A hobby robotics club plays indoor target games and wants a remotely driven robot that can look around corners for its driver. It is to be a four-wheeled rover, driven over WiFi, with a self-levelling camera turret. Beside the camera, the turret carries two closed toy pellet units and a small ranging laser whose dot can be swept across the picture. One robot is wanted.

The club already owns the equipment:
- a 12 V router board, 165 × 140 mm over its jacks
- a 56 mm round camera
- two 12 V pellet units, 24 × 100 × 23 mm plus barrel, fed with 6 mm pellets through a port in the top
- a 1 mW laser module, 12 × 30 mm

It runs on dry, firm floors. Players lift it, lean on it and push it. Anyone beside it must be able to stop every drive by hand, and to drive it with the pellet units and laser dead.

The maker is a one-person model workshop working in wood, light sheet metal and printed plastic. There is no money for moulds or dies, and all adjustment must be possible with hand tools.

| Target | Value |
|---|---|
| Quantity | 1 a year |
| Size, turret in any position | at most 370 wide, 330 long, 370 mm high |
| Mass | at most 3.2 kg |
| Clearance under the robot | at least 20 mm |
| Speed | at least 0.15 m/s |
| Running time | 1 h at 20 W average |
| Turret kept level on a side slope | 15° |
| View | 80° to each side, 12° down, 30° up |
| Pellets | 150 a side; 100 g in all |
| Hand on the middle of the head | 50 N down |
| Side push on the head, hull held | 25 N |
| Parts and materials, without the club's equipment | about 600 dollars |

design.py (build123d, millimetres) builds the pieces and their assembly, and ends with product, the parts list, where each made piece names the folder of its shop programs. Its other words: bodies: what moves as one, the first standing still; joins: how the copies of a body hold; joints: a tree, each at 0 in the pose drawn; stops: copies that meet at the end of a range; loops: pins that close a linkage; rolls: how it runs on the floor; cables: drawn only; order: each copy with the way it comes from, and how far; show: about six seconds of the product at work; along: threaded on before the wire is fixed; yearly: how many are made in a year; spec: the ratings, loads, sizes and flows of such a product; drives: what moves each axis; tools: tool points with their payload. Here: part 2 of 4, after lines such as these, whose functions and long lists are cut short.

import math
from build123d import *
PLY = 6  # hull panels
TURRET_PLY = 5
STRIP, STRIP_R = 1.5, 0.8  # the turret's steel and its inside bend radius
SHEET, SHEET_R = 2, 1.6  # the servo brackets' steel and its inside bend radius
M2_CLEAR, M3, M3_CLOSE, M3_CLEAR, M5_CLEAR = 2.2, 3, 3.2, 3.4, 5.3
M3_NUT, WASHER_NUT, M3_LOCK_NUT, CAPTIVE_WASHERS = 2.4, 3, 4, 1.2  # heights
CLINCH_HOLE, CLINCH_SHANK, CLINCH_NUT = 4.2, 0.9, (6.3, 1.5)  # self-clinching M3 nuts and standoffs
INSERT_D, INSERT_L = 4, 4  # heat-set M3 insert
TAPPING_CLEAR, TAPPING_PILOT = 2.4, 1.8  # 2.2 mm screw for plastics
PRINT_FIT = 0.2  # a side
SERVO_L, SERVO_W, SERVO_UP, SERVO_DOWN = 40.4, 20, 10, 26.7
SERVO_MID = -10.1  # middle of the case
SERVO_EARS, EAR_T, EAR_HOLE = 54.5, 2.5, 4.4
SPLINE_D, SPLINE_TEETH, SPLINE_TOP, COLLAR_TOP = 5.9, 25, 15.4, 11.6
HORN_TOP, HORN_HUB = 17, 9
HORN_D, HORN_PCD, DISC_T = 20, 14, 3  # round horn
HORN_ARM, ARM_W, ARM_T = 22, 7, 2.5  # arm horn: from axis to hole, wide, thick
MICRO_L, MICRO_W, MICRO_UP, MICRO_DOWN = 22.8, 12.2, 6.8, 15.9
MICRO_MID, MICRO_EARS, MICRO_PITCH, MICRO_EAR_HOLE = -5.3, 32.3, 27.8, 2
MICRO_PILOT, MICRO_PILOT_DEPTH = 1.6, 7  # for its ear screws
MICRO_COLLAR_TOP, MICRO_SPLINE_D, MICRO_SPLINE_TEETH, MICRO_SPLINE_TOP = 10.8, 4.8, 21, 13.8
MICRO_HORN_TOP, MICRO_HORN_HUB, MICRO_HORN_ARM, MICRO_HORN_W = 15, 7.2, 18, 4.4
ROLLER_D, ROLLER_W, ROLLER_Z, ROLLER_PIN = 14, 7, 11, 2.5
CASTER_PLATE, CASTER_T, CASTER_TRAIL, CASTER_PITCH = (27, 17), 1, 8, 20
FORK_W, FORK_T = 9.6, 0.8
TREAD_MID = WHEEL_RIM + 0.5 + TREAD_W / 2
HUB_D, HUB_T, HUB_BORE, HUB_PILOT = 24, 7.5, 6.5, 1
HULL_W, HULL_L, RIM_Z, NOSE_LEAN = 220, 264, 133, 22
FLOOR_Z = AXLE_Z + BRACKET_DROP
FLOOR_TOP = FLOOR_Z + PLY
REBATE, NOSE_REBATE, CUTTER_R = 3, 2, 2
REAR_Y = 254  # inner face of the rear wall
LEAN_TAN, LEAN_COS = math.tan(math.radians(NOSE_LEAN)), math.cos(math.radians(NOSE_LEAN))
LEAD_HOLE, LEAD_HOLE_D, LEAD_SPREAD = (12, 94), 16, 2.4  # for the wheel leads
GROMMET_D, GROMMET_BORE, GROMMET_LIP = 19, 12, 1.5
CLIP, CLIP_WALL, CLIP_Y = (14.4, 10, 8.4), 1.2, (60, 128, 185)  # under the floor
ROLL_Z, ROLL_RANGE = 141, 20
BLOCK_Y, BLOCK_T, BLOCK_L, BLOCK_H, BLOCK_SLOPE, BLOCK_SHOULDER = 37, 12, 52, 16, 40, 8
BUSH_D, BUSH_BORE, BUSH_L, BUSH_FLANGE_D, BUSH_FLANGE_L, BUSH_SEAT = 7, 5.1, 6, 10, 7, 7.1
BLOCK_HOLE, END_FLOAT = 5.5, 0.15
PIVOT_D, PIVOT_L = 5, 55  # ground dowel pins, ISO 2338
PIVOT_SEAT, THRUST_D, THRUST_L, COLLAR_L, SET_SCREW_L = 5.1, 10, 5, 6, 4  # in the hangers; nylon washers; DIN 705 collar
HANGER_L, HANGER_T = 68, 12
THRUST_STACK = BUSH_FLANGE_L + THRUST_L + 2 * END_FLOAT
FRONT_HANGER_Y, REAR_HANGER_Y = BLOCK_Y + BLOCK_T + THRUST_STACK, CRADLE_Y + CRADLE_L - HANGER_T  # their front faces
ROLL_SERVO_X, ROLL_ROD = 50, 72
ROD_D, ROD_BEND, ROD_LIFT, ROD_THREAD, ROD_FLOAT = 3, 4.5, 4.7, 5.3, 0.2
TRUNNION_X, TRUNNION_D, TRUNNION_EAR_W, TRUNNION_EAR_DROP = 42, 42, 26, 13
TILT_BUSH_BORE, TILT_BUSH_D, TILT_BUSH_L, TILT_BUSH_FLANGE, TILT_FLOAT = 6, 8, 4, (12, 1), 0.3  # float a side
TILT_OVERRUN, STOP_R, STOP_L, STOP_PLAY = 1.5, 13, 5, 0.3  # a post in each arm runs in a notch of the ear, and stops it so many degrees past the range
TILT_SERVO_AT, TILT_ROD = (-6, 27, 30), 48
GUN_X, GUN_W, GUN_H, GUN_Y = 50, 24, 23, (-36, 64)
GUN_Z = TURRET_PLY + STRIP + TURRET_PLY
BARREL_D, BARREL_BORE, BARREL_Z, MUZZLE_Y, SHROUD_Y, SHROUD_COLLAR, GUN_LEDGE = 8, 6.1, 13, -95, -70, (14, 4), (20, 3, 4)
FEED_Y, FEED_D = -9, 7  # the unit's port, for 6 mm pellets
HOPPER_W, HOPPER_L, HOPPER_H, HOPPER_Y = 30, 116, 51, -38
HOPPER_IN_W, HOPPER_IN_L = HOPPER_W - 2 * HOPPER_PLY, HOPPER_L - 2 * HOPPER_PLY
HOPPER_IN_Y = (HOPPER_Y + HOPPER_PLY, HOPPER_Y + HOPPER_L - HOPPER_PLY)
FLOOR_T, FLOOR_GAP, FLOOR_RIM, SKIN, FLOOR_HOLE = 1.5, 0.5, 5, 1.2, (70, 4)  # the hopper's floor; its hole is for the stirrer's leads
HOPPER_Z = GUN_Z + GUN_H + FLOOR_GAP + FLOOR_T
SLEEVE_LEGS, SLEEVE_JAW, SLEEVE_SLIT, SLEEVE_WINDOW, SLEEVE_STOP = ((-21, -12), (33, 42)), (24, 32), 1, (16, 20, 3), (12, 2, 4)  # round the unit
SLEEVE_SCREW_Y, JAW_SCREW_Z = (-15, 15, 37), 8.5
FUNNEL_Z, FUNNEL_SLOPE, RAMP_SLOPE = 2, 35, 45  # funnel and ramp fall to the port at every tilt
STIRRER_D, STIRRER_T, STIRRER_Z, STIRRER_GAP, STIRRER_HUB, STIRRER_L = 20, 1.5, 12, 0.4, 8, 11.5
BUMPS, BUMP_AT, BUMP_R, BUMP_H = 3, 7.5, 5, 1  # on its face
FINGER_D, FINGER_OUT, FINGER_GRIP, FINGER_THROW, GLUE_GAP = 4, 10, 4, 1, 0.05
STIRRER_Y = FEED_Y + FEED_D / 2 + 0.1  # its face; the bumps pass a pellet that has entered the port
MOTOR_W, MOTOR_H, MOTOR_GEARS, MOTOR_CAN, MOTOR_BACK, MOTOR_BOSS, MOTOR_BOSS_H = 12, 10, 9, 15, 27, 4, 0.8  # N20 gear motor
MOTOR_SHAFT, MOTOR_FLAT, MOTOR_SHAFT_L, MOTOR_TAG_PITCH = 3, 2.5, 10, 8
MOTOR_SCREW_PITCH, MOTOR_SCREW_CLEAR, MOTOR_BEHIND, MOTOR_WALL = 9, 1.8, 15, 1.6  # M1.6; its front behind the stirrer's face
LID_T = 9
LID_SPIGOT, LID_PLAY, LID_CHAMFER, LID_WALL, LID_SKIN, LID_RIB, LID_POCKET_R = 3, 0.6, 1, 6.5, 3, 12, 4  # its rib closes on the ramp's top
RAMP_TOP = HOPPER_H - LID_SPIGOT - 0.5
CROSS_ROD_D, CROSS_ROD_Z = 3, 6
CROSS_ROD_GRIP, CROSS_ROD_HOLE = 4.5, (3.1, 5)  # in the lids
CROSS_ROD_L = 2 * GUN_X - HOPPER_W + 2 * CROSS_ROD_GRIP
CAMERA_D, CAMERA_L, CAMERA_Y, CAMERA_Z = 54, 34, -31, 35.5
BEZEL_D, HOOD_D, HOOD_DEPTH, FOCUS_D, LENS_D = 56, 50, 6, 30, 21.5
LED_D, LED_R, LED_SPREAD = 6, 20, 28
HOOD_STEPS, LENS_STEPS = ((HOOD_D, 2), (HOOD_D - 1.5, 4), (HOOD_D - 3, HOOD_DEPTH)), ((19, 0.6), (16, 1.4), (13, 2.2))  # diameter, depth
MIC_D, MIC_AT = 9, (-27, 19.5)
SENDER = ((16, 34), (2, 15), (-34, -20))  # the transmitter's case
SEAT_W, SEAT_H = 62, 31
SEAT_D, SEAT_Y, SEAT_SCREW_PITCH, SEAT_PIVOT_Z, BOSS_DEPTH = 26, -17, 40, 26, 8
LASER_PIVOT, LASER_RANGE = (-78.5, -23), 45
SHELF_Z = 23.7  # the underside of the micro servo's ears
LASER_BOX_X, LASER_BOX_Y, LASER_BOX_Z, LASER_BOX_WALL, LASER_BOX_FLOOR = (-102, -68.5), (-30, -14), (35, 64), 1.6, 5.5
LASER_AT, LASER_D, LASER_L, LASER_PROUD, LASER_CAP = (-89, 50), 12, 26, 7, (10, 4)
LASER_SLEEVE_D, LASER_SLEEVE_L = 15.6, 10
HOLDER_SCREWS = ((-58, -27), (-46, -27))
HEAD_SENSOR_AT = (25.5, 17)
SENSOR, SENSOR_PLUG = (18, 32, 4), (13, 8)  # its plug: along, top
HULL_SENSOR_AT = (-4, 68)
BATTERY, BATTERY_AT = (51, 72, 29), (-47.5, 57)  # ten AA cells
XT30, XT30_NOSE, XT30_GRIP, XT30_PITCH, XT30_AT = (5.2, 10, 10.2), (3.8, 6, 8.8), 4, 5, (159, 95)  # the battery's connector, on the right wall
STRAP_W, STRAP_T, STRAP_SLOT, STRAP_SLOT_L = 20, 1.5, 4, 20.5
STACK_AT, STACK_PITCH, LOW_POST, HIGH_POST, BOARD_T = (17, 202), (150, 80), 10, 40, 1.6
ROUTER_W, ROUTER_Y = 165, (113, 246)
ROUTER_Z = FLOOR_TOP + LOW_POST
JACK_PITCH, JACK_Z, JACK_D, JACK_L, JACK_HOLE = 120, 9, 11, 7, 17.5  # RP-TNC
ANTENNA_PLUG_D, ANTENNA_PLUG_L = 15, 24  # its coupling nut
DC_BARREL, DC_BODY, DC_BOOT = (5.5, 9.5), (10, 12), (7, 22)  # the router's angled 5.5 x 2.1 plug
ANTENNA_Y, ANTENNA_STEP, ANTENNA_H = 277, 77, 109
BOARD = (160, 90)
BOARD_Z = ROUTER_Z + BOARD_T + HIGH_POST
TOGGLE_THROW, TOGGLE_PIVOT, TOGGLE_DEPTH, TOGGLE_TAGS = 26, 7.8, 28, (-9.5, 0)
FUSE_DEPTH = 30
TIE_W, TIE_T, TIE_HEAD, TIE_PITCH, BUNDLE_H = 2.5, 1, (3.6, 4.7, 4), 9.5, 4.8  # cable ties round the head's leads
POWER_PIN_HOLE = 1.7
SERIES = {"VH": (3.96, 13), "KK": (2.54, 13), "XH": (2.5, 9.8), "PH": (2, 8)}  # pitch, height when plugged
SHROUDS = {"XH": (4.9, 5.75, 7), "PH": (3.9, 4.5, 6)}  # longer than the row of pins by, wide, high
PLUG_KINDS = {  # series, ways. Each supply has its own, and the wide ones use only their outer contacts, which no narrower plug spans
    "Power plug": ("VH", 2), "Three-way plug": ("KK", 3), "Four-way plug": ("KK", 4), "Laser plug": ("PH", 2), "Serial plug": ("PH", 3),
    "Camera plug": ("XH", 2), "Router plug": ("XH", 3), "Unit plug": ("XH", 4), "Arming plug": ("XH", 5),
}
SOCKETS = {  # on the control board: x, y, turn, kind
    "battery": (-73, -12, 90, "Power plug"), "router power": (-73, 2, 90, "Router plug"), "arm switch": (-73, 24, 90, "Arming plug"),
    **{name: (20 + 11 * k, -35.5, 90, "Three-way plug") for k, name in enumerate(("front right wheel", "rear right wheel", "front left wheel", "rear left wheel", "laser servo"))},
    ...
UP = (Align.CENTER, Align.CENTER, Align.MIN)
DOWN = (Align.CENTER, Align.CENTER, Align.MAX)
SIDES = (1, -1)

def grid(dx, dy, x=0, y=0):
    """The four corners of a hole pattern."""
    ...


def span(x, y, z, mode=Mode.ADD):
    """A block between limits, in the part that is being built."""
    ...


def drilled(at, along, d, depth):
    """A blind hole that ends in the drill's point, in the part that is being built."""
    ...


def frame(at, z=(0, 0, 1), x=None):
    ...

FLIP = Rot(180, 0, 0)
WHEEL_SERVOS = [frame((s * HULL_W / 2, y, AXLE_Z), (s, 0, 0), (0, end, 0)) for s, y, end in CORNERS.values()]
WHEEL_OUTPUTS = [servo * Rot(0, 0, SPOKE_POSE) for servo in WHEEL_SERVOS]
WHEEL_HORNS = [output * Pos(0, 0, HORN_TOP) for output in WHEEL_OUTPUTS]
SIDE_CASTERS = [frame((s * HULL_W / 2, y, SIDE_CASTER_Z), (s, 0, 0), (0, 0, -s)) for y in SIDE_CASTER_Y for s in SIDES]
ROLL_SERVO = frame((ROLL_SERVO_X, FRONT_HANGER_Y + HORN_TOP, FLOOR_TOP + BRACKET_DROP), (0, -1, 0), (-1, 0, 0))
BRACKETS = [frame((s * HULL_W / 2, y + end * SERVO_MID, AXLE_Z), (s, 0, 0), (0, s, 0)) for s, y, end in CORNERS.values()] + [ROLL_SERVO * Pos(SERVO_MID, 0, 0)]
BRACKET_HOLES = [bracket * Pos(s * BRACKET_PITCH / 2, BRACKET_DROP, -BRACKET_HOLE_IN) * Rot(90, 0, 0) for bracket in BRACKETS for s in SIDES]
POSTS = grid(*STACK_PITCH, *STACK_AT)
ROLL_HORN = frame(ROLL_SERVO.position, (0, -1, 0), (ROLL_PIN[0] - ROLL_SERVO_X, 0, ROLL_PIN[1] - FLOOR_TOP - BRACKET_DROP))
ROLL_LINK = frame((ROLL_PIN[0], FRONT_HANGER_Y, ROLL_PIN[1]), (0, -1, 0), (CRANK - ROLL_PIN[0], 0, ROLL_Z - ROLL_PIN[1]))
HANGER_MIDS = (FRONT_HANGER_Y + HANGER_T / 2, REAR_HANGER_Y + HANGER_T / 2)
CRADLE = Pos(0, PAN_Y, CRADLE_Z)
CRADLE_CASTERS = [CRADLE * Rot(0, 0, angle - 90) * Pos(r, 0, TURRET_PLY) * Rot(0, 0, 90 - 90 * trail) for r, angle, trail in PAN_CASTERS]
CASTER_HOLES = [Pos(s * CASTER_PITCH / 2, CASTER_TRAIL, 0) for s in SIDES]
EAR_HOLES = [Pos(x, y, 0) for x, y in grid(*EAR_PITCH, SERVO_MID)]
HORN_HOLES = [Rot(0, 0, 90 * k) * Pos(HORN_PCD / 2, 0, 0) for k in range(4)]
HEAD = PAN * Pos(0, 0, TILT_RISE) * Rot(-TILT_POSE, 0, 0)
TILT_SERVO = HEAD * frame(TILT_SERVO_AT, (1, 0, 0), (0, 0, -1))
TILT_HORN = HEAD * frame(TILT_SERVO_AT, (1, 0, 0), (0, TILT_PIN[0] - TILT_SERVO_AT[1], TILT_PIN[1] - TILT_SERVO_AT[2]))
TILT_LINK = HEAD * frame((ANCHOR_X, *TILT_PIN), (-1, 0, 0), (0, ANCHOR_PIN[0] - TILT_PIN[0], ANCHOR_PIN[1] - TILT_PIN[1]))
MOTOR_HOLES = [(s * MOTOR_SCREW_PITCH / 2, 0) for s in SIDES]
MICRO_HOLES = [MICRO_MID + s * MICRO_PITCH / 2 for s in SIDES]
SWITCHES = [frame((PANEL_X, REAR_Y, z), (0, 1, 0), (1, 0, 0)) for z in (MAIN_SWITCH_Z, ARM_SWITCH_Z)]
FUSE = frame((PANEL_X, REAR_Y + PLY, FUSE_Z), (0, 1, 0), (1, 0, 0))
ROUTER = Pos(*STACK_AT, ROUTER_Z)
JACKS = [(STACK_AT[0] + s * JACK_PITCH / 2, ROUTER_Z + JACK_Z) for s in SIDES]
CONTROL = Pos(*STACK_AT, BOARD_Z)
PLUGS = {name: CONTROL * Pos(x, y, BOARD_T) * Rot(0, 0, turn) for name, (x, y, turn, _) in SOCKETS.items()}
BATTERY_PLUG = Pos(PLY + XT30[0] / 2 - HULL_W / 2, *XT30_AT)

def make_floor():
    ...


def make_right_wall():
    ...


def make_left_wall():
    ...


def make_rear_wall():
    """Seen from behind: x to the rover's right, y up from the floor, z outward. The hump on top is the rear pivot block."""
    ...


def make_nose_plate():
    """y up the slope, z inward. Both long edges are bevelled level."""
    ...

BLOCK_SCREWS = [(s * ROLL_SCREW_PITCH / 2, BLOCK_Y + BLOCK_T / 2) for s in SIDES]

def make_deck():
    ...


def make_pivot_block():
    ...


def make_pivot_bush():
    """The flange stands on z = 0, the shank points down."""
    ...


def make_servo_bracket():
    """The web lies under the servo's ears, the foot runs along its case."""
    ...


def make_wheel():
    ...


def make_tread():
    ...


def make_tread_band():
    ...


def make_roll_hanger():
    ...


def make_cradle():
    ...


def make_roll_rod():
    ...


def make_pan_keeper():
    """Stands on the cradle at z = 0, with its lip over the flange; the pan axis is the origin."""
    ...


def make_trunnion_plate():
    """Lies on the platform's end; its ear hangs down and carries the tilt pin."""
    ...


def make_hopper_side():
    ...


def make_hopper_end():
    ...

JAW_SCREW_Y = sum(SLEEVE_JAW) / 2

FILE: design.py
def make_hopper_floor():
    """The hopper's floor and funnel, on a sleeve that stands on the platform; at the head's y and z. The pellet unit slides in from the front to a stop,
    and the outer jaw is screwed against it; there are two jaws so that one shape serves both sides."""
    (front, rear), outer, inner, seat = HOPPER_IN_Y, HOPPER_W / 2, HOPPER_IN_W / 2, GUN_W / 2 + PRINT_FIT
    under, base, throat, rise = HOPPER_Z - FLOOR_T, seat - SLEEVE_SLIT, FEED_D / 2, math.tan(math.radians(FUNNEL_SLOPE))
    lip, mouth, end = FEED_Y - throat, HOPPER_Z + FUNNEL_Z, STIRRER_Y - BUMP_H - STIRRER_GAP
    brim = mouth + (lip - front) * rise
    with BuildPart() as floor:
        span((-outer, outer), HOPPER_IN_Y, (under, HOPPER_Z))
        with BuildSketch(Plane.YZ):  # funnel: the front slope
            Polygon((front, HOPPER_Z), (end, HOPPER_Z), (end, mouth), (lip, mouth), (front, brim), align=None)
        extrude(amount=inner, both=True)
        with BuildSketch(Plane.XZ.offset(-end)):  # and the side slopes
            Polygon((throat, mouth), (inner, mouth), (inner, mouth + (inner - throat) * rise), align=None)
            mirror(about=Plane.YZ)
        extrude(amount=end - front)
        with BuildSketch(Plane.YZ):  # hollow from below
            Polygon((front + SKIN, under), (lip - 2 * SKIN, under), (lip - 2 * SKIN, mouth), (front + SKIN, brim - 3 * SKIN * rise), align=None)
        extrude(amount=inner - SKIN, both=True, mode=Mode.SUBTRACT)
        rim = STIRRER_Y + STIRRER_T + PRINT_FIT  # the walls are glued to it
        span((-inner, inner), (rim, rear), (HOPPER_Z, HOPPER_Z + FLOOR_RIM))
        span((SKIN - inner, inner - SKIN), (rim, rear - SKIN), (HOPPER_Z, HOPPER_Z + FLOOR_RIM), Mode.SUBTRACT)
        span((-base, base), (SLEEVE_LEGS[0][0], SLEEVE_LEGS[1][1]), (TURRET_PLY, GUN_Z))
        for legs in SLEEVE_LEGS:
            span((-outer, outer), legs, (TURRET_PLY, under))
        span((-outer, outer), (front, TRUNNION_D / 2 + 1), (TURRET_PLY, TURRET_PLY + STRIP), Mode.SUBTRACT)  # over the trunnion plate
        span((-seat, seat), HOPPER_IN_Y, (GUN_Z, under), Mode.SUBTRACT)
        chamfer([edge for edge in floor.edges().filter_by_position(Axis.Y, SLEEVE_LEGS[0][0], SLEEVE_LEGS[0][0])
                 if abs(edge.center().X) < outer - SKIN and GUN_Z <= edge.center().Z + 0.01 < under], 0.8)  # lead-in
        for s in SIDES:
            span((s * seat, s * outer), SLEEVE_JAW, (TURRET_PLY + FLOOR_GAP, under))
        span((-SLEEVE_STOP[0] / 2, SLEEVE_STOP[0] / 2), (GUN_Y[1], GUN_Y[1] + SLEEVE_STOP[1]), (under - SLEEVE_STOP[2], under))
        with BuildSketch(Plane.XY.offset(TURRET_PLY)):
            RectangleRounded(*SLEEVE_WINDOW)
            with Locations(*[(0, y) for y in SLEEVE_SCREW_Y]):
                Circle(INSERT_D / 2)
        extrude(amount=GUN_Z - TURRET_PLY, mode=Mode.SUBTRACT)
        with BuildSketch(Plane.XY.offset(under)):
            with Locations((0, FEED_Y)):
                Circle(throat)
            with Locations((0, FLOOR_HOLE[0])):
                Circle(FLOOR_HOLE[1] / 2)
        extrude(amount=mouth - under, mode=Mode.SUBTRACT)
        with Locations(frame((0, JAW_SCREW_Y, JAW_SCREW_Z), (1, 0, 0))):
            Cylinder(TAPPING_PILOT / 2, 2 * base, mode=Mode.SUBTRACT)
        for s in SIDES:
            with Locations(frame((s * seat, JAW_SCREW_Y, JAW_SCREW_Z), (s, 0, 0))):
                Cylinder(TAPPING_CLEAR / 2, outer - seat, align=UP, mode=Mode.SUBTRACT)
    return floor.part


def make_hopper_ramp():
    """The bin's rear wall and ramp, which house the stirrer's motor; at the head's y, and z = 0 lies on the hopper's floor"""
    rise, foot = math.tan(math.radians(RAMP_SLOPE)), 2 * STIRRER_Z
    wall, inside, top = STIRRER_Y + MOTOR_BEHIND, STIRRER_Y + STIRRER_T, STIRRER_Y + (RAMP_TOP - foot) / rise
    drop = SKIN / math.cos(math.radians(RAMP_SLOPE))

    def underside(y):
        return y, foot - drop + (y - STIRRER_Y) * rise

    with BuildPart() as ramp:
        with BuildSketch(Plane.YZ):
            Polygon((STIRRER_Y, 0), (inside, 0), underside(inside), underside(wall - MOTOR_WALL), (wall - MOTOR_WALL, FLOOR_RIM), (wall, FLOOR_RIM), underside(wall),
                    underside(top + (drop - SKIN) / rise), (HOPPER_IN_Y[1], RAMP_TOP - SKIN), (HOPPER_IN_Y[1], RAMP_TOP), (top, RAMP_TOP), (STIRRER_Y, foot), align=None)
        extrude(amount=HOPPER_IN_W / 2, both=True)
        with Locations(frame((0, STIRRER_Y, STIRRER_Z), (0, 1, 0), (1, 0, 0))):
            Cylinder(STIRRER_D / 2 + STIRRER_GAP, STIRRER_T, align=UP, mode=Mode.SUBTRACT)
            Cylinder(MOTOR_BOSS / 2 + PRINT_FIT, MOTOR_BEHIND, align=UP, mode=Mode.SUBTRACT)
            with Locations(*MOTOR_HOLES):
                Cylinder(MOTOR_SCREW_CLEAR / 2, MOTOR_BEHIND, align=UP, mode=Mode.SUBTRACT)
    return ramp.part


def d_bore(play):
    """For the gear motor's shaft, with its flat toward +y."""
    with BuildSketch() as section:
        Circle(MOTOR_SHAFT / 2 + play)
        split(bisect_by=Plane.XZ.offset(MOTOR_SHAFT / 2 - MOTOR_FLAT - play))
    return section.sketch


def make_stirrer():
    """Its face is z = 0. The bumps and a rubber finger, which gives way to a wedged pellet, break the arches over the port"""
    with BuildPart() as stirrer:
        with Locations((0, 0, BUMP_H - BUMP_R)):
            with PolarLocations(BUMP_AT, BUMPS, 180):
                Sphere(BUMP_R)
        Cylinder(STIRRER_D / 2, 2 * BUMP_H, align=UP, mode=Mode.INTERSECT)
        Cylinder(STIRRER_D / 2, STIRRER_T, align=DOWN)
        Cylinder(STIRRER_HUB / 2, STIRRER_L, align=DOWN)
        with Locations((FINGER_THROW, 0, 0)):
            Cylinder(FINGER_D / 2 + GLUE_GAP, FINGER_GRIP, align=DOWN, mode=Mode.SUBTRACT)
        extrude(d_bore(GLUE_GAP).moved(Pos(0, 0, -STIRRER_L)), STIRRER_L - MOTOR_BEHIND + MOTOR_SHAFT_L, dir=(0, 0, 1), mode=Mode.SUBTRACT)
        chamfer(stirrer.faces().sort_by(Axis.Z)[0].inner_wires()[0].edges(), 0.4)
    return stirrer.part


def make_hopper_lid():
    """z = 0 lies on the hopper's rim; the hole for the cross rod faces -x."""
    pocket = (HOPPER_L - LID_RIB) / 2 - LID_WALL
    with BuildPart() as lid:
        Box(HOPPER_W, HOPPER_L, LID_T, align=UP)
        with BuildSketch():
            RectangleRounded(HOPPER_IN_W - 2 * LID_PLAY, HOPPER_IN_L - 2 * LID_PLAY, CUTTER_R)
        extrude(amount=-LID_SPIGOT)
        chamfer(lid.edges().group_by(Axis.Z)[0], LID_CHAMFER)
        with BuildSketch(Plane.XY.offset(-LID_SPIGOT)):
            with GridLocations(0, pocket + LID_RIB, 1, 2):
                RectangleRounded(HOPPER_W - 2 * LID_WALL, pocket, LID_POCKET_R)
        extrude(amount=LID_SPIGOT + LID_T - LID_SKIN, mode=Mode.SUBTRACT)
        drilled((-HOPPER_W / 2, 0, CROSS_ROD_Z), (1, 0, 0), *CROSS_ROD_HOLE)
    return lid.part


def make_cross_rod():
    with BuildPart() as rod:
        Cylinder(CROSS_ROD_D / 2, CROSS_ROD_L, rotation=(0, 90, 0))
    return rod.part


HOLDER_FOOT = ((-70, -40), (-32, -23), (TURRET_PLY, GUN_Z - 0.5))
HOLDER_POST = ((-81, -63), (-36, -23), (TURRET_PLY, 18))
HOLDER_SHELF = ((-87, -69), (-36, 1), (18, 32))
HOLDER_GUARD = ((-96, -87), (-36, -12), (18, 31))


def make_laser_holder():
    """Reaches out from the platform over the yoke's arm; in the head's coordinates. The micro servo goes up into it with its lead, and is screwed from below."""
    x, y = LASER_PIVOT
    ears = SHELF_Z + EAR_T
    with BuildPart() as holder:
        for block in (HOLDER_FOOT, HOLDER_POST, HOLDER_SHELF, HOLDER_GUARD):
            span(*block)
        with Locations((x, y - MICRO_MID, ears)):
            Box(MICRO_W + 2 * PRINT_FIT, MICRO_EARS + 4 * PRINT_FIT, ears, align=DOWN, mode=Mode.SUBTRACT)
            Box(MICRO_W + 2 * PRINT_FIT, MICRO_L + 2 * PRINT_FIT, MICRO_UP, align=UP, mode=Mode.SUBTRACT)
        with Locations(*[(x, y - along, ears) for along in MICRO_HOLES]):
            Cylinder(MICRO_PILOT / 2, MICRO_PILOT_DEPTH, align=UP, mode=Mode.SUBTRACT)
        with Locations(*[(u, v, HOLDER_FOOT[2][1]) for u, v in HOLDER_SCREWS]):
            Hole(TAPPING_PILOT / 2, GUN_Z - TURRET_PLY)
    return holder.part


def make_laser_box():
    """Open at the back and keyed on the micro servo's horn; in the head's coordinates."""
    (x0, x1), (y0, y1), (z0, z1), w = LASER_BOX_X, LASER_BOX_Y, LASER_BOX_Z, LASER_BOX_WALL
    with BuildPart() as box:
        span(LASER_BOX_X, LASER_BOX_Y, LASER_BOX_Z)
        span((x0 + w, x1 - w), (y0 + w, y1), (z0 + LASER_BOX_FLOOR, z1 - w), Mode.SUBTRACT)
        with Locations(frame((LASER_AT[0], y0, LASER_AT[1]), (0, 1, 0))):
            Cylinder(LASER_SLEEVE_D / 2, LASER_SLEEVE_L, align=UP)
            Cylinder(LASER_D / 2 + PRINT_FIT, LASER_L, align=UP, mode=Mode.SUBTRACT)
        with BuildSketch(Plane.XY.offset(z0)):  # pocket for the horn
            with Locations(LASER_PIVOT):
                Circle(MICRO_HORN_HUB / 2 + PRINT_FIT)
                Rectangle(MICRO_HORN_ARM + PRINT_FIT, MICRO_HORN_W + 2 * PRINT_FIT, align=(Align.MAX, Align.CENTER))
        extrude(amount=SHELF_Z + MICRO_HORN_TOP - z0, mode=Mode.SUBTRACT)
        with Locations((*LASER_PIVOT, z1)):  # the horn's screw, and the driver's way to it
            CounterBoreHole(TAPPING_CLEAR / 2, TAPPING_CLEAR, z1 - z0 - LASER_BOX_FLOOR)
    return box.part


def make_control_board():
    with BuildPart() as board:
        with BuildSketch():
            Rectangle(*BOARD)
            with Locations(*grid(*STACK_PITCH)):
                Circle(M3_CLOSE / 2, mode=Mode.SUBTRACT)
            with Locations(*[(SOCKETS["battery"][0], SOCKETS["battery"][1] + s * SERIES["VH"][0] / 2) for s in SIDES]):
                Circle(POWER_PIN_HOLE / 2, mode=Mode.SUBTRACT)
        extrude(amount=BOARD_T)
    return board.part


# Bought units
def make_servo_case():
    with BuildPart() as case:
        with BuildSketch(Plane.XY.offset(-SERVO_DOWN)):
            with Locations((SERVO_MID, 0)):
                RectangleRounded(SERVO_L, SERVO_W, 1)
        extrude(amount=SERVO_DOWN + SERVO_UP)
        with BuildSketch(Plane.XY.offset(SERVO_UP / 2), Plane.XY.offset(-SERVO_DOWN * 2 / 3)):  # seams between lid, middle and floor
            with Locations((SERVO_MID, 0)):
                Rectangle(SERVO_L + 1, SERVO_W + 1)
                Rectangle(SERVO_L - 0.6, SERVO_W - 0.6, mode=Mode.SUBTRACT)
        extrude(amount=0.25, mode=Mode.SUBTRACT)
        with BuildSketch():
            with Locations((SERVO_MID, 0)):
                RectangleRounded(SERVO_EARS, SERVO_W, 1.6)
            with Locations(*EAR_HOLES):
                Circle(EAR_HOLE / 2, mode=Mode.SUBTRACT)
        extrude(amount=EAR_T)
        with BuildSketch(Plane.XY.offset(SERVO_UP)):  # collar and gear cover
            Circle(6.5)
            with Locations((-8, 0)):
                Circle(5)
        extrude(amount=COLLAR_TOP - SERVO_UP)
        with Locations((0, 0, COLLAR_TOP)):
            Hole(SPLINE_D / 2 + 0.05, 2)
    return case.part


def spline(d, teeth):
    with BuildSketch() as section:
        Circle(d / 2)
        with PolarLocations(d / 2, teeth):
            Rectangle(d / 10, 1.3 * d / teeth, mode=Mode.SUBTRACT)
    return section.sketch


def splined(d, teeth, collar, top, screw):
    with BuildPart() as output:
        extrude(spline(d, teeth).moved(Pos(0, 0, top)), collar + 0.4 - top)
        with Locations((0, 0, collar - 2)):
            Cylinder(d / 2, 2.4, align=UP)
        with Locations((0, 0, top)):
            Hole(screw / 2, top - collar + 1.5)
    return output.part


def make_servo_output():
    return splined(SPLINE_D, SPLINE_TEETH, COLLAR_TOP, SPLINE_TOP, 3)


def horn(blade, t):
    """An aluminium horn for the 25-tooth spline, with the given blade."""
    with BuildPart() as part:
        extrude(blade.moved(Pos(0, 0, HORN_TOP)), -t)
        with Locations((0, 0, HORN_TOP)):
            Cylinder(HORN_HUB / 2, HORN_TOP - COLLAR_TOP - 0.5, align=DOWN)
            Hole(M3_CLOSE / 2)
        extrude(spline(SPLINE_D, SPLINE_TEETH), SPLINE_TOP, mode=Mode.SUBTRACT)
    return part.part


def make_round_horn():
    with BuildSketch() as blade:
        Circle(HORN_D / 2)
        with Locations(*HORN_HOLES):
            Circle(1.5, mode=Mode.SUBTRACT)
    return horn(blade.sketch, DISC_T)


def make_arm_horn():
    with BuildSketch() as blade:
        SlotCenterPoint((HORN_ARM / 2, 0), (HORN_ARM, 0), ARM_W)
        with Locations((HORN_ARM, 0)):
            Circle(ROD_D / 2 + 0.05, mode=Mode.SUBTRACT)
    return horn(blade.sketch, ARM_T)


def make_micro_case():
    with BuildPart() as case:
        with BuildSketch(Plane.XY.offset(-MICRO_DOWN)):
            with Locations((MICRO_MID, 0)):
                RectangleRounded(MICRO_L, MICRO_W, 0.6)
        extrude(amount=MICRO_DOWN + MICRO_UP)
        with BuildSketch():
            with Locations((MICRO_MID, 0)):
                RectangleRounded(MICRO_EARS, MICRO_W, 1)
            with Locations(*[(x, 0) for x in MICRO_HOLES]):
                Circle(MICRO_EAR_HOLE / 2, mode=Mode.SUBTRACT)
        extrude(amount=EAR_T)
        with BuildSketch(Plane.XY.offset(MICRO_UP)):
            Circle(5.8)
            with Locations((-6.6, 0)):
                Circle(2.8)
        extrude(amount=MICRO_COLLAR_TOP - MICRO_UP)
        with Locations((0, 0, MICRO_COLLAR_TOP)):
            Hole(MICRO_SPLINE_D / 2 + 0.05, 2)
    return case.part


def make_micro_output():
    return splined(MICRO_SPLINE_D, MICRO_SPLINE_TEETH, MICRO_COLLAR_TOP, MICRO_SPLINE_TOP, 2)


def make_micro_horn():
    with BuildPart() as part:
        with Locations((0, 0, MICRO_HORN_TOP)):
            Cylinder(MICRO_HORN_HUB / 2, MICRO_HORN_TOP - MICRO_COLLAR_TOP - 0.5, align=DOWN)
            Box(MICRO_HORN_W, MICRO_HORN_ARM, 1.5, align=(Align.CENTER, Align.MAX, Align.MAX))
            Hole(M2_CLEAR / 2)
        extrude(spline(MICRO_SPLINE_D, MICRO_SPLINE_TEETH), MICRO_SPLINE_TOP, mode=Mode.SUBTRACT)
    return part.part


def make_caster_fork():
    cheek = [(-2.5, CASTER_T), (16, CASTER_T), (18.5, 9), (-2.5, 14)]
    with BuildPart() as fork:
        with BuildSketch():
            with Locations((0, CASTER_TRAIL)):
                RectangleRounded(*CASTER_PLATE, 3)
            with Locations(*CASTER_HOLES):
                Circle(M3_CLEAR / 2, mode=Mode.SUBTRACT)
        extrude(amount=CASTER_T)
        with BuildSketch(Plane.YZ):
            Polygon(*cheek, align=None)
        extrude(amount=FORK_W / 2, both=True)
        with BuildSketch(Plane.YZ):
            Polygon((-3, CASTER_T + FORK_T), (15.4, CASTER_T + FORK_T), (19.5, 15), (-3, 15), align=None)
        extrude(amount=FORK_W / 2 - FORK_T, both=True, mode=Mode.SUBTRACT)
        with Locations(frame((0, 0, ROLLER_Z), (1, 0, 0))):
            Cylinder(ROLLER_PIN / 2, FORK_W)
        for s in SIDES:  # rivet heads
            with Locations(frame((s * FORK_W / 2, 0, ROLLER_Z), (s, 0, 0))):
                Cone(2.2, 1.2, 0.9, align=UP)
    return fork.part


def make_caster_roller():
    with BuildPart() as roller:
        with Locations(frame((0, 0, ROLLER_Z), (1, 0, 0))):
            Cylinder(ROLLER_D / 2, ROLLER_W)
            fillet(roller.edges().filter_by(GeomType.CIRCLE), 0.8)
            Cylinder(ROLLER_PIN / 2 + 0.05, ROLLER_W, mode=Mode.SUBTRACT)
    return roller.part


def make_pellet_unit():
    """A closed toy unit, with no holes but its port and its barrel; it stands on z = 0 and points to -y."""
    front, recess, (w, reach, h) = GUN_Y[0], 5, GUN_LEDGE
    with BuildPart() as unit:
        span((-GUN_W / 2, GUN_W / 2), GUN_Y, (0, GUN_H))
        span((2 - GUN_W / 2, GUN_W / 2 - 2), (front, front + recess), (2, GUN_H), Mode.SUBTRACT)
        span((6.5, 8.5), (front + 1, front + recess), (17, 22))  # latch
        span((-w / 2, w / 2), (front - reach, front + recess), (0, h))
        with Locations(frame((0, SHROUD_Y, BARREL_Z), (0, 1, 0))):
            Cone(6, 8, front + recess - SHROUD_Y, align=UP)
            Cylinder(SHROUD_COLLAR[0] / 2, SHROUD_COLLAR[1], align=UP)
            Cylinder(BARREL_D / 2, front + recess - SHROUD_Y, align=UP, mode=Mode.SUBTRACT)
        with Locations((0, FEED_Y, GUN_H)):
            Hole(FEED_D / 2, 6)
    return unit.part


def make_gear_motor():
    """Its front seats on z = 0, and the shaft points up."""
    end = -MOTOR_GEARS - MOTOR_CAN
    with BuildPart() as motor:
        Box(MOTOR_W, MOTOR_H, 1.5, align=DOWN)  # front plate
        with Locations((0, 0, 1 - MOTOR_GEARS)):
            Box(MOTOR_W, MOTOR_H, 1, align=DOWN)
        with Locations(*[(s * (MOTOR_W / 2 - 1.1), s * (1.1 - MOTOR_H / 2), -0.5) for s in SIDES]):
            Cylinder(1, MOTOR_GEARS - 1, align=DOWN)  # posts between the plates
        with Locations((-1.8, -1.8, 0.8 - MOTOR_GEARS)):
            Cylinder(2.9, 3.2, align=UP)  # a middle gear
        Cylinder(MOTOR_BOSS / 2, MOTOR_BOSS_H, align=UP)
        Cylinder(MOTOR_SHAFT / 2 + 0.03, 4, mode=Mode.SUBTRACT)
        with Locations(*MOTOR_HOLES):
            Cylinder(0.8, 4, mode=Mode.SUBTRACT)
        with BuildSketch(Plane.XY.offset(-MOTOR_GEARS)):
            Circle(MOTOR_W / 2)
            Rectangle(MOTOR_W + 1, MOTOR_H, mode=Mode.INTERSECT)
        extrude(amount=-MOTOR_CAN)
        with Locations((0, 0, end)):
            Cylinder(2.5, 1, align=DOWN)  # rear bearing
        with Locations(*[(s * MOTOR_TAG_PITCH / 2, 0, end) for s in SIDES]):
            Box(0.4, 1.8, MOTOR_BACK + end, align=DOWN)
    return motor.part


def make_gear_motor_shaft():
    gear = -MOTOR_GEARS / 2
    with BuildPart() as shaft:
        with Locations((0, 0, gear)):
            Cylinder(MOTOR_SHAFT / 2, MOTOR_SHAFT_L - gear, align=UP)
        span((-MOTOR_SHAFT, MOTOR_SHAFT), (MOTOR_FLAT - MOTOR_SHAFT / 2, MOTOR_SHAFT), (MOTOR_BOSS_H + 0.2, MOTOR_SHAFT_L), Mode.SUBTRACT)
        with BuildSketch(Plane.XY.offset(gear)):
            Circle(3.3)
            with PolarLocations(3.5, 22):
                Rectangle(0.9, 0.5)  # teeth of the last gear
        extrude(amount=2.8)
    return shaft.part


def make_stirrer_finger():
    with BuildPart() as finger:
        Cylinder(FINGER_D / 2, FINGER_GRIP + FINGER_OUT, align=UP)
    return finger.part


def make_barrel():
    with BuildPart() as barrel:
        with BuildSketch(Plane.XZ.offset(-MUZZLE_Y)):
            with Locations((0, BARREL_Z)):
                Circle(BARREL_D / 2)
                Circle(BARREL_BORE / 2, mode=Mode.SUBTRACT)
        extrude(amount=MUZZLE_Y - GUN_Y[0] - 5)
    return barrel.part


# The camera looks along +z from z = 0; y is up
CAMERA_BOSSES = [frame((s * (SEAT_W / 2 - STRIP), SEAT_PIVOT_Z + TURRET_PLY - CAMERA_Z, CAMERA_Y - SEAT_Y), (s, 0, 0)) for s in SIDES]
LED_ANGLES = [side + step * LED_SPREAD for side in (0, 180) for step in (-1, 0, 1)]


def make_camera_body():
    with BuildPart() as body:
        Cylinder(CAMERA_D / 2, CAMERA_L, align=DOWN)
        fillet(body.edges().group_by(Axis.Z)[0], 8)
        with Locations(*CAMERA_BOSSES):
            Cylinder(4, BOSS_DEPTH, align=DOWN)
            Cylinder(1.5, BOSS_DEPTH, align=DOWN, mode=Mode.SUBTRACT)
        with Locations((*MIC_AT, 0)):  # microphone tube on its web
            Cylinder(MIC_D / 2, 20, align=DOWN)
        with Locations(Pos(0, 0, -8) * Rot(0, 0, math.degrees(math.atan2(MIC_AT[1], MIC_AT[0]))) * Pos(CAMERA_D / 2 + 1, 0, 0)):
            Box(5, 3, 10, align=DOWN)
        with Locations((*MIC_AT, 0)):
            Hole(MIC_D / 2 - 0.8, 6)
        span(*SENDER)
        for d, depth in HOOD_STEPS:
            Hole(d / 2, depth)
        with Locations((0, 0, -HOOD_DEPTH)):  # lens barrel
            Cylinder(LENS_D / 2, HOOD_DEPTH, align=UP)
        for d, depth in (*LENS_STEPS, (10, 4)):
            Hole(d / 2, depth)
    return body.part


def make_camera_bezel():
    with BuildPart() as bezel:
        with BuildSketch(Plane.XZ) as section:
            Polygon((HOOD_D / 2 + 0.8, 0), (CAMERA_D / 2, 0), (CAMERA_D / 2, -2), (BEZEL_D / 2, -2), (BEZEL_D / 2, 1.2), (HOOD_D / 2 + 0.8, 1.2), align=None)
            fillet(section.vertices().group_by(Axis.Y)[-1], 0.9)
        revolve(axis=Axis.Z)
    return bezel.part


def make_focus_ring():
    with BuildPart() as ring:
        with Locations((0, 0, -HOOD_DEPTH)):
            Cone(FOCUS_D / 2 + 0.5, FOCUS_D / 2 - 1, HOOD_DEPTH + 1, align=UP)
            Cylinder(LENS_D / 2, HOOD_DEPTH + 1, align=UP, mode=Mode.SUBTRACT)
            with PolarLocations(FOCUS_D / 2 + 0.5, 44):  # knurl
                Box(4.4, 0.8, HOOD_DEPTH + 1, align=UP, mode=Mode.SUBTRACT)
    return ring.part


def make_camera_lens():
    with BuildPart() as lens:
        with Locations((0, 0, -4)):
            Cylinder(5, 1.5, align=UP)
        fillet(lens.edges().group_by(Axis.Z)[-1], 1.2)
    return lens.part


def make_camera_led():
    with BuildPart() as led:
        Cylinder(LED_D / 2, 4, align=UP)
        fillet(led.edges().group_by(Axis.Z)[-1], LED_D / 2 - 0.4)
    return led.part


def make_laser_module():
    with BuildPart() as laser:
        Cylinder(LASER_D / 2, LASER_L, align=DOWN)
        chamfer(laser.edges().filter_by(GeomType.CIRCLE), 0.4)
    return laser.part


def make_laser_cap():
    """The focusing cap on the module's front."""
    d, length = LASER_CAP
    with BuildPart() as cap:
        Cylinder(d / 2, length, align=UP)
        chamfer(cap.edges().group_by(Axis.Z)[-1], 0.6)
        with Locations((0, 0, length)):
            CounterBoreHole(1.2, 3, 1, 3)
    return cap.part


def make_tilt_sensor():
    """An accelerometer board from a game controller, on foam tape."""
    w, l, h = SENSOR
    with BuildPart() as sensor:
        Box(w - 2, l - 2, h - BOARD_T, align=UP)
        with Locations((0, 0, h)):
            Box(w, l, BOARD_T, align=DOWN)
            with Locations((0, -6), (0, 3)):
                Box(5, 5, 1.2, align=UP)
            with Locations((0, SENSOR_PLUG[0])):
                Box(10, 5, SENSOR_PLUG[1] - h, align=UP)
    return sensor.part


ROUTER_INLET, ROUTER_SERIAL = (-70, -84, 7), (72, -70, 10)  # where the leads arrive
RADIO = (20, -20, (44, 36, 4))  # its screening can


def make_router():
    """The bare board of a home wireless router, about the middle of its four holes."""
    front, back = (y - STACK_AT[1] for y in ROUTER_Y)
    with BuildPart() as router:
        span((-ROUTER_W / 2, ROUTER_W / 2), (front, back), (0, BOARD_T))
        with Locations(*grid(*STACK_PITCH)):
            Hole(M3_CLOSE / 2)
        with Locations((0, 0, BOARD_T)):
            for x, y, size in ((-10, back - 11, (60, 21, 13)), (32, back - 11, (16, 21, 13)),  # network sockets
                               RADIO, (-25, -35, (23, 23, 2.4)), (-25, -62, (22, 10, 1.2)), (10, -60, (18, 12, 1.2)), (-20, 2, (20, 14, 2.8)),  # chips
                               (ROUTER_INLET[0], ROUTER_INLET[1] + 7, (9, 14, 11)), (*ROUTER_SERIAL[:2], (5, 12.7, ROUTER_SERIAL[2] - BOARD_T))):
                with Locations((x, y)):
                    Box(*size, align=UP)
            with Locations((-55, -60), (-55, -48)):
                Cylinder(4, 11.5, align=UP)
        for s in SIDES:  # antenna jacks
            with Locations((s * JACK_PITCH / 2, back - 6, 0)):
                Box(14, 12, JACK_Z + 7, align=UP)
            with Locations(frame((s * JACK_PITCH / 2, back, JACK_Z), (0, 1, 0))):
                Cylinder(JACK_D / 2, JACK_L, align=UP)
        with Locations(frame(ROUTER_INLET, (0, -1, 0))):
            Hole(DC_BARREL[0] / 2, DC_BARREL[1])
    return router.part


def make_dc_plug():
    """Its barrel goes in along +y, and its lead leaves along +x."""
    with BuildPart() as plug:
        with Locations(frame((0, 0, 0), (0, 1, 0))):
            Cylinder(DC_BARREL[0] / 2, DC_BARREL[1], align=UP)
            Cylinder(DC_BODY[0] / 2, DC_BODY[1], align=DOWN)
        with Locations(frame((0, -DC_BODY[1] / 2, 0), (1, 0, 0))):
            Cone(DC_BOOT[0] / 2 + 1, DC_BOOT[0] / 2 - 1, DC_BOOT[1], align=UP)
    return plug.part


def make_antenna_plug():
    """Screws onto the router's jack along y."""
    with BuildPart() as plug:
        with Locations(frame((0, 0, 0), (0, 1, 0))):
            Cylinder(ANTENNA_PLUG_D / 2, ANTENNA_PLUG_L, align=UP)
            Cylinder(JACK_D / 2, JACK_L, align=UP, mode=Mode.SUBTRACT)
    return plug.part


def make_antenna():
    """The elbow and the whip, which stands behind the hull."""
    reach = ANTENNA_Y - ROUTER_Y[1]
    with BuildPart() as antenna:
        with Locations(frame((0, ANTENNA_PLUG_L, 0), (0, 1, 0))):
            Cylinder(4.5, reach - ANTENNA_PLUG_L, align=UP)
        with Locations((0, reach, -5.5)):
            Cone(5.5, 3, ANTENNA_STEP + 5.5, align=UP)
            Cylinder(2.3, ANTENNA_H + 5.5, align=UP)
        fillet(antenna.edges().group_by(Axis.Z)[-1], 2)
    return antenna.part


def make_battery():
    with BuildPart() as pack:
        with BuildSketch(Plane.YZ):
            RectangleRounded(BATTERY[1], BATTERY[2], 7, align=(Align.CENTER, Align.MIN))
        extrude(amount=BATTERY[0] / 2, both=True)
    return pack.part


def make_battery_strap():
    """Round the battery and through the floor."""
    with BuildPart() as strap:
        with BuildSketch(Plane.XZ):
            with Locations((0, (BATTERY[2] - PLY) / 2)):
                RectangleRounded(BATTERY[0] + 2 * STRAP_T, BATTERY[2] + PLY + 2 * STRAP_T, STRAP_T)
                Rectangle(BATTERY[0], BATTERY[2] + PLY, mode=Mode.SUBTRACT)
        extrude(amount=STRAP_W / 2, both=True)
    return strap.part


def xt30_nose():
    """Flat on one side and bevelled on the other, so that it goes in one way only."""
    with BuildSketch(Plane.XZ) as nose:
        Rectangle(XT30_NOSE[0], XT30_NOSE[2])
        chamfer(nose.vertices().group_by(Axis.Y)[-1], 1)
    return nose.sketch


def make_battery_socket():
    """Its mouth is y = 0."""
    with BuildPart() as socket:
        Box(*XT30, align=(Align.CENTER, Align.MIN, Align.CENTER))
        extrude(xt30_nose(), XT30_NOSE[1], dir=(0, 1, 0), mode=Mode.SUBTRACT)
    return socket.part


def make_battery_plug():
    with BuildPart() as plug:
        Box(XT30[0], XT30_GRIP, XT30[2], align=(Align.CENTER, Align.MAX, Align.CENTER))
        extrude(xt30_nose(), XT30_NOSE[1], dir=(0, 1, 0))
    return plug.part


def make_grommet():
    """The panel lies on z = 0."""
    with BuildPart() as grommet:
        with Locations((0, 0, -GROMMET_LIP), (0, 0, PLY)):
            Cylinder(GROMMET_D / 2, GROMMET_LIP, align=UP)
        Cylinder(LEAD_HOLE_D / 2, PLY, align=UP)
        Hole(GROMMET_BORE / 2)
        fillet([*grommet.edges().group_by(Axis.Z)[0], *grommet.edges().group_by(Axis.Z)[-1]], 1)
    return grommet.part


def make_lead_clip():
    """Sticks to z = 0 and hangs down; the leads are pushed in through its slit."""
    w, l, h = CLIP
    with BuildPart() as clip:
        Box(w, l, h, align=DOWN)
        span((CLIP_WALL - w / 2, w / 2 - CLIP_WALL), (-l, l), (CLIP_WALL - h, -CLIP_WALL), Mode.SUBTRACT)
        span((0, w), (-l, l), (-CLIP_WALL - 1, -CLIP_WALL), Mode.SUBTRACT)
    return clip.part

def make_switch():
    """The case seats behind the panel at z = 0."""
    with BuildPart() as switch:
        Box(29, 17.5, TOGGLE_DEPTH - 8, align=DOWN)
        with Locations(*[(x, 0, 8 - TOGGLE_DEPTH) for x in TOGGLE_TAGS]):
            Box(0.8, 6.3, 8, align=DOWN)
        Cylinder(6, 12, align=UP)
        with Locations((0, 0, TOGGLE_PIVOT)):
            Cylinder(4.35, 5, align=UP, mode=Mode.SUBTRACT)
            Sphere(4.35, mode=Mode.SUBTRACT)
    return switch.part


def make_switch_lever():
    with BuildPart() as lever:
        with Locations(Pos(0, 0, TOGGLE_PIVOT) * Rot(0, -TOGGLE_THROW / 2, 0)):
            Sphere(4.3)
            Cone(1.6, 2.2, 15, align=UP)
        fillet(lever.edges().filter_by(GeomType.CIRCLE).sort_by(Axis.Z)[-1], 1.5)
    return lever.part


def make_fuse_holder():
    """Its cap bears on the panel at z = 0."""
    with BuildPart() as holder:
        Cylinder(7.5, 8, align=UP)
        Cylinder(6, FUSE_DEPTH - 5, align=DOWN)
        with Locations((3, 0, 0), (-3, 0, 0)):
            Box(0.6, 4.8, FUSE_DEPTH, align=DOWN)
    return holder.part


def make_plug(series, ways):
    """A keyed header with its crimp housing plugged on."""
    pitch, height = SERIES[series]
    with BuildPart() as plug:
        if series in SHROUDS:
            more, w, h = SHROUDS[series]
            with Locations((0, 0.5, 0)):
                Box((ways - 1) * pitch + more, w, h, align=UP)
                Box((ways - 1) * pitch + more - 1.6, w - 1.6, height, align=UP)
        else:
            Box(ways * pitch, 5.8, 3.3, align=UP)
            with Locations((0, -0.4, 0)):
                Box(ways * pitch + 0.4, 4.6, height, align=UP)
            with Locations((0, 2.4, 0)):  # latch wall
                Box((ways - 1) * pitch, 1, 11, align=UP)
    return plug.part


def make_cable_tie(panel):
    """Through two holes in a panel under z = 0, and round the leads that run over it along y."""
    with BuildPart() as tie:
        with BuildSketch(Plane.XZ):
            with Locations((0, (BUNDLE_H - panel) / 2)):
                RectangleRounded(TIE_PITCH + TIE_T, BUNDLE_H + panel + 2 * TIE_T, TIE_T)
                Rectangle(TIE_PITCH - TIE_T, BUNDLE_H + panel, mode=Mode.SUBTRACT)
        extrude(amount=TIE_W / 2, both=True)
        with Locations((TIE_PITCH / 2, 0, BUNDLE_H)):
            Box(*TIE_HEAD, align=(Align.MIN, Align.CENTER, Align.MAX))
    return tie.part


def make_tilt_bush():
    """The flange stands on z = 0, the shank points down."""
    d, t = TILT_BUSH_FLANGE
    with BuildPart() as bush:
        Cylinder(d / 2, t, align=UP)
        Cylinder(TILT_BUSH_D / 2, TILT_BUSH_L - t, align=DOWN)
        Hole(TILT_BUSH_BORE / 2)
        chamfer(bush.edges().group_by(Axis.Z)[0], 0.3)
    return bush.part


def make_collar():
    """Its set screw lies along x."""
    with BuildPart() as collar:
        Cylinder(THRUST_D / 2, COLLAR_L, align=UP)
        Hole(PIVOT_D / 2)
        chamfer(collar.edges().filter_by(GeomType.CIRCLE), 0.3)
        with Locations(frame((0, 0, COLLAR_L / 2), (1, 0, 0))):
            Cylinder(M3 / 2, THRUST_D, align=UP, mode=Mode.SUBTRACT)
    return collar.part


# Fasteners
def make_pan_screw(d, length, head, height, pointed=False):
    with BuildPart() as screw:
        Cylinder(head / 2, height, align=UP)
        fillet(screw.edges().group_by(Axis.Z)[-1], height / 2)
        with Locations((0, 0, height), Pos(0, 0, height) * Rot(0, 0, 90)):
            Box(head / 2, d / 5, height / 2, align=DOWN, mode=Mode.SUBTRACT)
        tip = 0.8 * d if pointed else 0.12 * d
        Cylinder(d / 2, length - tip, align=DOWN)
        with Locations((0, 0, tip - length)):
            Cone(0.2 if pointed else d / 2 - tip, d / 2, tip, align=DOWN)
    return screw.part


def make_m3_screw(length):
    return make_pan_screw(3, length, 5.6, 2.4)


def make_sunk_screw(d, length, head, pointed=False):
    tip = (0.1, 1.2 * d) if pointed else (0.4 * d, 0.1 * d)
    with BuildPart() as screw:
        with BuildSketch(Plane.XZ):
            Polygon((0, 0), (0, -length), (tip[0], -length), (d / 2, tip[1] - length), (d / 2, (d - head) / 2), (head / 2, 0), align=None)
        revolve(axis=Axis.Z)
        with BuildSketch():
            RegularPolygon(d / 3, 6, major_radius=False)
        extrude(amount=-d / 3, mode=Mode.SUBTRACT)
    return screw.part


def make_cap_screw(length):
    with BuildPart() as screw:
        Cylinder(2.75, 3, align=UP)
        Cylinder(1.5, length, align=DOWN)
        with BuildSketch(Plane.XY.offset(3)):
            RegularPolygon(1.25, 6, major_radius=False)
        extrude(amount=-1.6, mode=Mode.SUBTRACT)
    return screw.part


def make_washer_screw(length):
    """A cap screw with captive spring and flat washer; the flat washer bears on z = 0."""
    with BuildPart() as screw:
        with Locations((0, 0, CAPTIVE_WASHERS)):
            add(make_cap_screw(length))
        Cylinder(3.5, 0.5, align=UP)
        Cylinder(3.1, CAPTIVE_WASHERS, align=UP)
    return screw.part


def make_hexagon(flats, height, bore=0, shank=(), collar=(), washer=()):
    """A nut, bolt or standoff on z = 0; shank, collar and washer are (diameter, length)."""
    with BuildPart() as part:
        with BuildSketch():
            RegularPolygon(flats / 2, 6, major_radius=False)
        extrude(amount=height)
        if shank:
            Cylinder(shank[0] / 2, shank[1], align=DOWN)
            chamfer(part.edges().group_by(Axis.Z)[0], 0.12 * shank[0])
        if collar:
            with Locations((0, 0, height)):
                Cylinder(collar[0] / 2, collar[1], align=UP)
        if washer:
            Cylinder(washer[0] / 2, washer[1], align=UP)
        if bore:
            Hole(bore / 2)
    return part.part


def standoff(length, depth, stud=0):
    """M3, 5.5 across flats, with turned ends."""
    with BuildPart() as post:
        Cylinder(0.59 * 5.5, length, align=UP)
        chamfer(post.edges().filter_by(GeomType.CIRCLE), 0.08 * 5.5)
        with BuildSketch():
            RegularPolygon(5.5 / 2, 6, major_radius=False, rotation=30)
        extrude(amount=length, mode=Mode.INTERSECT)
        with Locations((0, 0, length)):
            Cylinder(1.5, depth, align=DOWN, mode=Mode.SUBTRACT)
        if stud:
            Cylinder(1.175, 0.75, align=DOWN)
            with Locations((0, 0, -0.75)):
                Cylinder(1.5, stud - 0.75, align=DOWN)
            chamfer(post.edges().group_by(Axis.Z)[0], 0.3)
    return post.part


def make_low_post():
    return standoff(LOW_POST, LOW_POST)


def make_high_post():
    return standoff(HIGH_POST, 6, 6)


def make_pivot_pin():
    with BuildPart() as pin:
        Cylinder(PIVOT_D / 2, PIVOT_L, align=UP)
        chamfer(pin.edges().filter_by(GeomType.CIRCLE), 0.5)
    return pin.part


def make_set_screw():
    with BuildPart() as screw:
        Cylinder(M3 / 2, SET_SCREW_L, align=DOWN)
        chamfer(screw.edges().group_by(Axis.Z)[0], 0.35)
        with BuildSketch():
            RegularPolygon(0.75, 6, major_radius=False)
        extrude(amount=-1.2, mode=Mode.SUBTRACT)
    return screw.part


def make_clinch_nut():
    with BuildPart() as nut:
        Cylinder(CLINCH_NUT[0] / 2, CLINCH_NUT[1], align=UP)
        Cylinder(CLINCH_HOLE / 2, CLINCH_SHANK, align=DOWN)
        Hole(M3 / 2)
    return nut.part


def make_insert():
    with BuildPart() as insert:
        Cylinder(INSERT_D / 2, INSERT_L, align=DOWN)
        Hole(M3 / 2)
    return insert.part


def make_washer(bore, d, t):
    with BuildPart() as washer:
        Cylinder(d / 2, t, align=UP)
        Hole(bore / 2)
    return washer.part


if __name__ == "__main__":
    bracket, case, output, round_horn, arm_horn = make_servo_bracket(), make_servo_case(), make_servo_output(), make_round_horn(), make_arm_horn()
    wheel, tread, band, fork, roller = make_wheel(), make_tread(), make_tread_band(), make_caster_fork(), make_caster_roller()
    bush, hanger, trunnion, tilt_bush, stirrer, finger = make_pivot_bush(), make_roll_hanger(), make_trunnion_plate(), make_tilt_bush(), make_stirrer(), make_stirrer_finger()
    side, end, hopper_floor, ramp, lid = make_hopper_side(), make_hopper_end(), make_hopper_floor(), make_hopper_ramp(), make_hopper_lid()
    unit, barrel, led, sensor, antenna, switch, lever = make_pellet_unit(), make_barrel(), make_camera_led(), make_tilt_sensor(), make_antenna(), make_switch(), make_switch_lever()
    m3 = {length: make_m3_screw(length) for length in (6, 10, 12)}
    washered = {length: make_washer_screw(length) for length in (10, 12, 14)}
    sunk, motor, motor_shaft, motor_screw = make_sunk_screw(3, 10, 6.7), make_gear_motor(), make_gear_motor_shaft(), make_pan_screw(1.6, 3, 3.2, 1.3)
    wood_screw, holder_screw, micro_screw = make_sunk_screw(2.5, 16, 5, True), make_pan_screw(2.2, 9.5, 4.2, 1.8, True), make_pan_screw(2, 8, 3.8, 1.6, True)
    nut, washer_nut, lock_nut = make_hexagon(5.5, M3_NUT, 3), make_hexagon(5.5, WASHER_NUT, 3, washer=(7, 0.6)), make_hexagon(5.5, M3_NUT, 3, collar=(5.2, M3_LOCK_NUT - M3_NUT))
    pivot_pin, thrust_washer, clinch_nut, stop, insert = make_pivot_pin(), make_washer(M5_CLEAR, THRUST_D, THRUST_L), make_clinch_nut(), make_washer(M3, CLINCH_HOLE, STOP_L), make_insert()
    camera_screw, panel_nut = make_hexagon(5.5, 2, shank=(3, 8)), make_hexagon(14, 2.5, 12)
    low_post, high_post, clip, keeper = make_low_post(), make_high_post(), make_lead_clip(), make_pan_keeper()
    plugs = {kind: [PLUGS[name] * make_plug(*PLUG_KINDS[kind]) for name, socket in SOCKETS.items() if socket[3] == kind] for kind in PLUG_KINDS}
    bushes = [frame((0, BLOCK_Y + BLOCK_T, ROLL_Z), (0, 1, 0)), frame((0, REAR_Y, ROLL_Z), (0, -1, 0))]
    pins = [frame((0, FRONT_HANGER_Y + HANGER_T, ROLL_Z), (0, -1, 0)), frame((0, REAR_HANGER_Y, ROLL_Z), (0, 1, 0))]
    collar = frame((0, REAR_Y - THRUST_STACK, ROLL_Z), (0, -1, 0), (0, 0, 1))
    ears = [servo * hole for servo in (*WHEEL_SERVOS, ROLL_SERVO, TILT_SERVO) for hole in EAR_HOLES]
    casters = SIDE_CASTERS + CRADLE_CASTERS
    assembly = Compound(children=[
        Pos(0, 0, FLOOR_Z) * make_floor(),  # Floor-1
        frame((HULL_W / 2, 0, FLOOR_Z), (-1, 0, 0), (0, -1, 0)) * make_left_wall(),  # Left wall-1
        frame((-HULL_W / 2, 0, FLOOR_Z), (1, 0, 0), (0, 1, 0)) * make_right_wall(),  # Right wall-1
        frame((0, REAR_Y, FLOOR_TOP), (0, 1, 0), (-1, 0, 0)) * make_rear_wall(),  # Rear wall-1
        frame((0, 0, FLOOR_TOP), (0, 1, -LEAN_TAN), (-1, 0, 0)) * make_nose_plate(),  # Nose plate-1
        Pos(0, 0, RIM_Z - PLY) * make_deck(),  # Deck-1
        Pos(0, BLOCK_Y + BLOCK_T / 2, RIM_Z) * make_pivot_block(),  # Pivot block-1
        *[Pos(x, y, RIM_Z - PLY) * FLIP * wood_screw for x, y in BLOCK_SCREWS],  # Block screw
        *[place * bush for place in bushes],  # Pivot bush
        *[place * bracket for place in BRACKETS],  # Servo bracket
        *[hole * Pos(0, 0, SHEET) * m3[12] for hole in BRACKET_HOLES],  # Bracket screw
        *[hole * Pos(0, 0, -PLY) * FLIP * washer_nut for hole in BRACKET_HOLES],  # Bracket nut
        *[ear * Pos(0, 0, EAR_T) * washered[10] for ear in ears],  # Ear screw
        *[ear * Pos(0, 0, -SHEET) * FLIP * Rot(0, 0, 90) * nut for ear in ears[-4:]],  # Ear nut
        *[servo * case for servo in WHEEL_SERVOS],  # Wheel servo
        *[place * output for place in WHEEL_OUTPUTS],  # Wheel servo output
        *[place * round_horn for place in WHEEL_OUTPUTS],  # Wheel servo horn
        *[servo * Pos(0, 0, HORN_TOP) * m3[6] for servo in (*WHEEL_SERVOS, ROLL_HORN, TILT_HORN)],  # Horn screw
        *[place * wheel for place in WHEEL_HORNS],  # Wheel
        *[place * Pos(0, 0, TREAD_MID) * tread for place in WHEEL_HORNS],  # Tread
        *[place * Pos(0, 0, TREAD_MID) * band for place in WHEEL_HORNS],  # Tread band
        *[place * hole * Pos(0, 0, HUB_T) * washered[12] for place in WHEEL_HORNS for hole in HORN_HOLES],  # Wheel screw
        *[place * fork for place in casters[:5]],  # Caster fork
        *[place * roller for place in casters[:5]],  # Caster roller
        *[place * fork for place in casters[5:]],  # Black caster fork
        *[place * roller for place in casters[5:]],  # Black caster roller
        *[place * hole * Pos(0, 0, CASTER_T) * m3[10] for place in casters for hole in CASTER_HOLES],  # Caster screw
        *[place * hole * Pos(0, 0, -PLY if place in SIDE_CASTERS else -TURRET_PLY) * FLIP * washer_nut for place in casters for hole in CASTER_HOLES],  # Caster nut
        *[Pos(x, y, FLOOR_Z) * FLIP * sunk for x, y in POSTS],  # Post screw
        *[Pos(x, y, FLOOR_TOP) * low_post for x, y in POSTS],  # Low post
        ROUTER * make_router(),  # Router-1
        *[Pos(x, ROUTER_Y[1], z) * antenna for x, z in JACKS],  # Antenna
        *[Pos(x, ROUTER_Y[1], z) * make_antenna_plug() for x, z in JACKS],  # Antenna plug
        *[Pos(x, y, ROUTER_Z + BOARD_T) * high_post for x, y in POSTS],  # High post
        CONTROL * make_control_board(),  # Control board-1
        *[Pos(x, y, BOARD_Z + BOARD_T) * m3[6] for x, y in POSTS],  # Board screw
        *plugs["Power plug"],  # Power plug
        *plugs["Three-way plug"],  # Three-way plug
        *plugs["Four-way plug"],  # Four-way plug
        *plugs["Laser plug"],  # Laser plug
        *plugs["Serial plug"],  # Serial plug
        *plugs["Camera plug"],  # Camera plug
        *plugs["Router plug"],  # Router plug
        *plugs["Unit plug"],  # Unit plug
        *plugs["Arming plug"],  # Arming plug
        ROUTER * Pos(*ROUTER_INLET) * make_dc_plug(),  # DC plug-1
        Pos(*BATTERY_AT, FLOOR_TOP) * make_battery(),  # Battery-1
        Pos(BATTERY_AT[0], BATTERY_AT[1] + STRAP_W / 2, FLOOR_TOP) * make_battery_strap(),  # Battery strap-1
        BATTERY_PLUG * make_battery_socket(),  # Battery socket-1
        BATTERY_PLUG * make_battery_plug(),  # Battery plug-1
        Pos(*LEAD_HOLE, FLOOR_Z) * make_grommet(),  # Grommet-1
        *[Pos(LEAD_HOLE[0], y, FLOOR_Z) * clip for y in CLIP_Y],  # Lead clip
        *[place * sensor for place in (Pos(*HULL_SENSOR_AT, FLOOR_TOP), HEAD * Pos(*HEAD_SENSOR_AT, TURRET_PLY))],  # Tilt sensor
        *[place * switch for place in SWITCHES],  # Switch
        *[place * lever for place in SWITCHES],  # Switch lever
        FUSE * make_fuse_holder(),  # Fuse holder-1
        *[place * panel_nut for place in (*(s * Pos(0, 0, PLY) for s in SWITCHES), FUSE * Pos(0, 0, -PLY) * FLIP)],  # Panel nut
        ROLL_SERVO * case,  # Roll servo-1
        ROLL_HORN * output,  # Roll servo output-1
        ROLL_HORN * arm_horn,  # Roll servo horn-1
        ROLL_LINK * make_roll_rod(),  # Roll rod-1
        *[link * Pos(x, 0, -t - ROD_FLOAT) * FLIP * lock_nut for link, x, t in ((ROLL_LINK, 0, ARM_T), (ROLL_LINK, ROLL_ROD, HANGER_T), (TILT_LINK, 0, ARM_T), (TILT_LINK, TILT_ROD, STRIP))],  # Rod nut
        *[Pos(0, y, ROLL_Z) * hanger for y in HANGER_MIDS],  # Roll hanger
        *[place * pivot_pin for place in pins],  # Pivot pin
        *[place * Pos(0, 0, BUSH_FLANGE_L + END_FLOAT) * thrust_washer for place in bushes],  # Thrust washer
        collar * make_collar(),  # Collar-1
        collar * frame((PIVOT_D / 2 + SET_SCREW_L, 0, COLLAR_L / 2), (1, 0, 0)) * make_set_screw(),  # Collar screw-1
        CRADLE * make_cradle(),  # Cradle-1
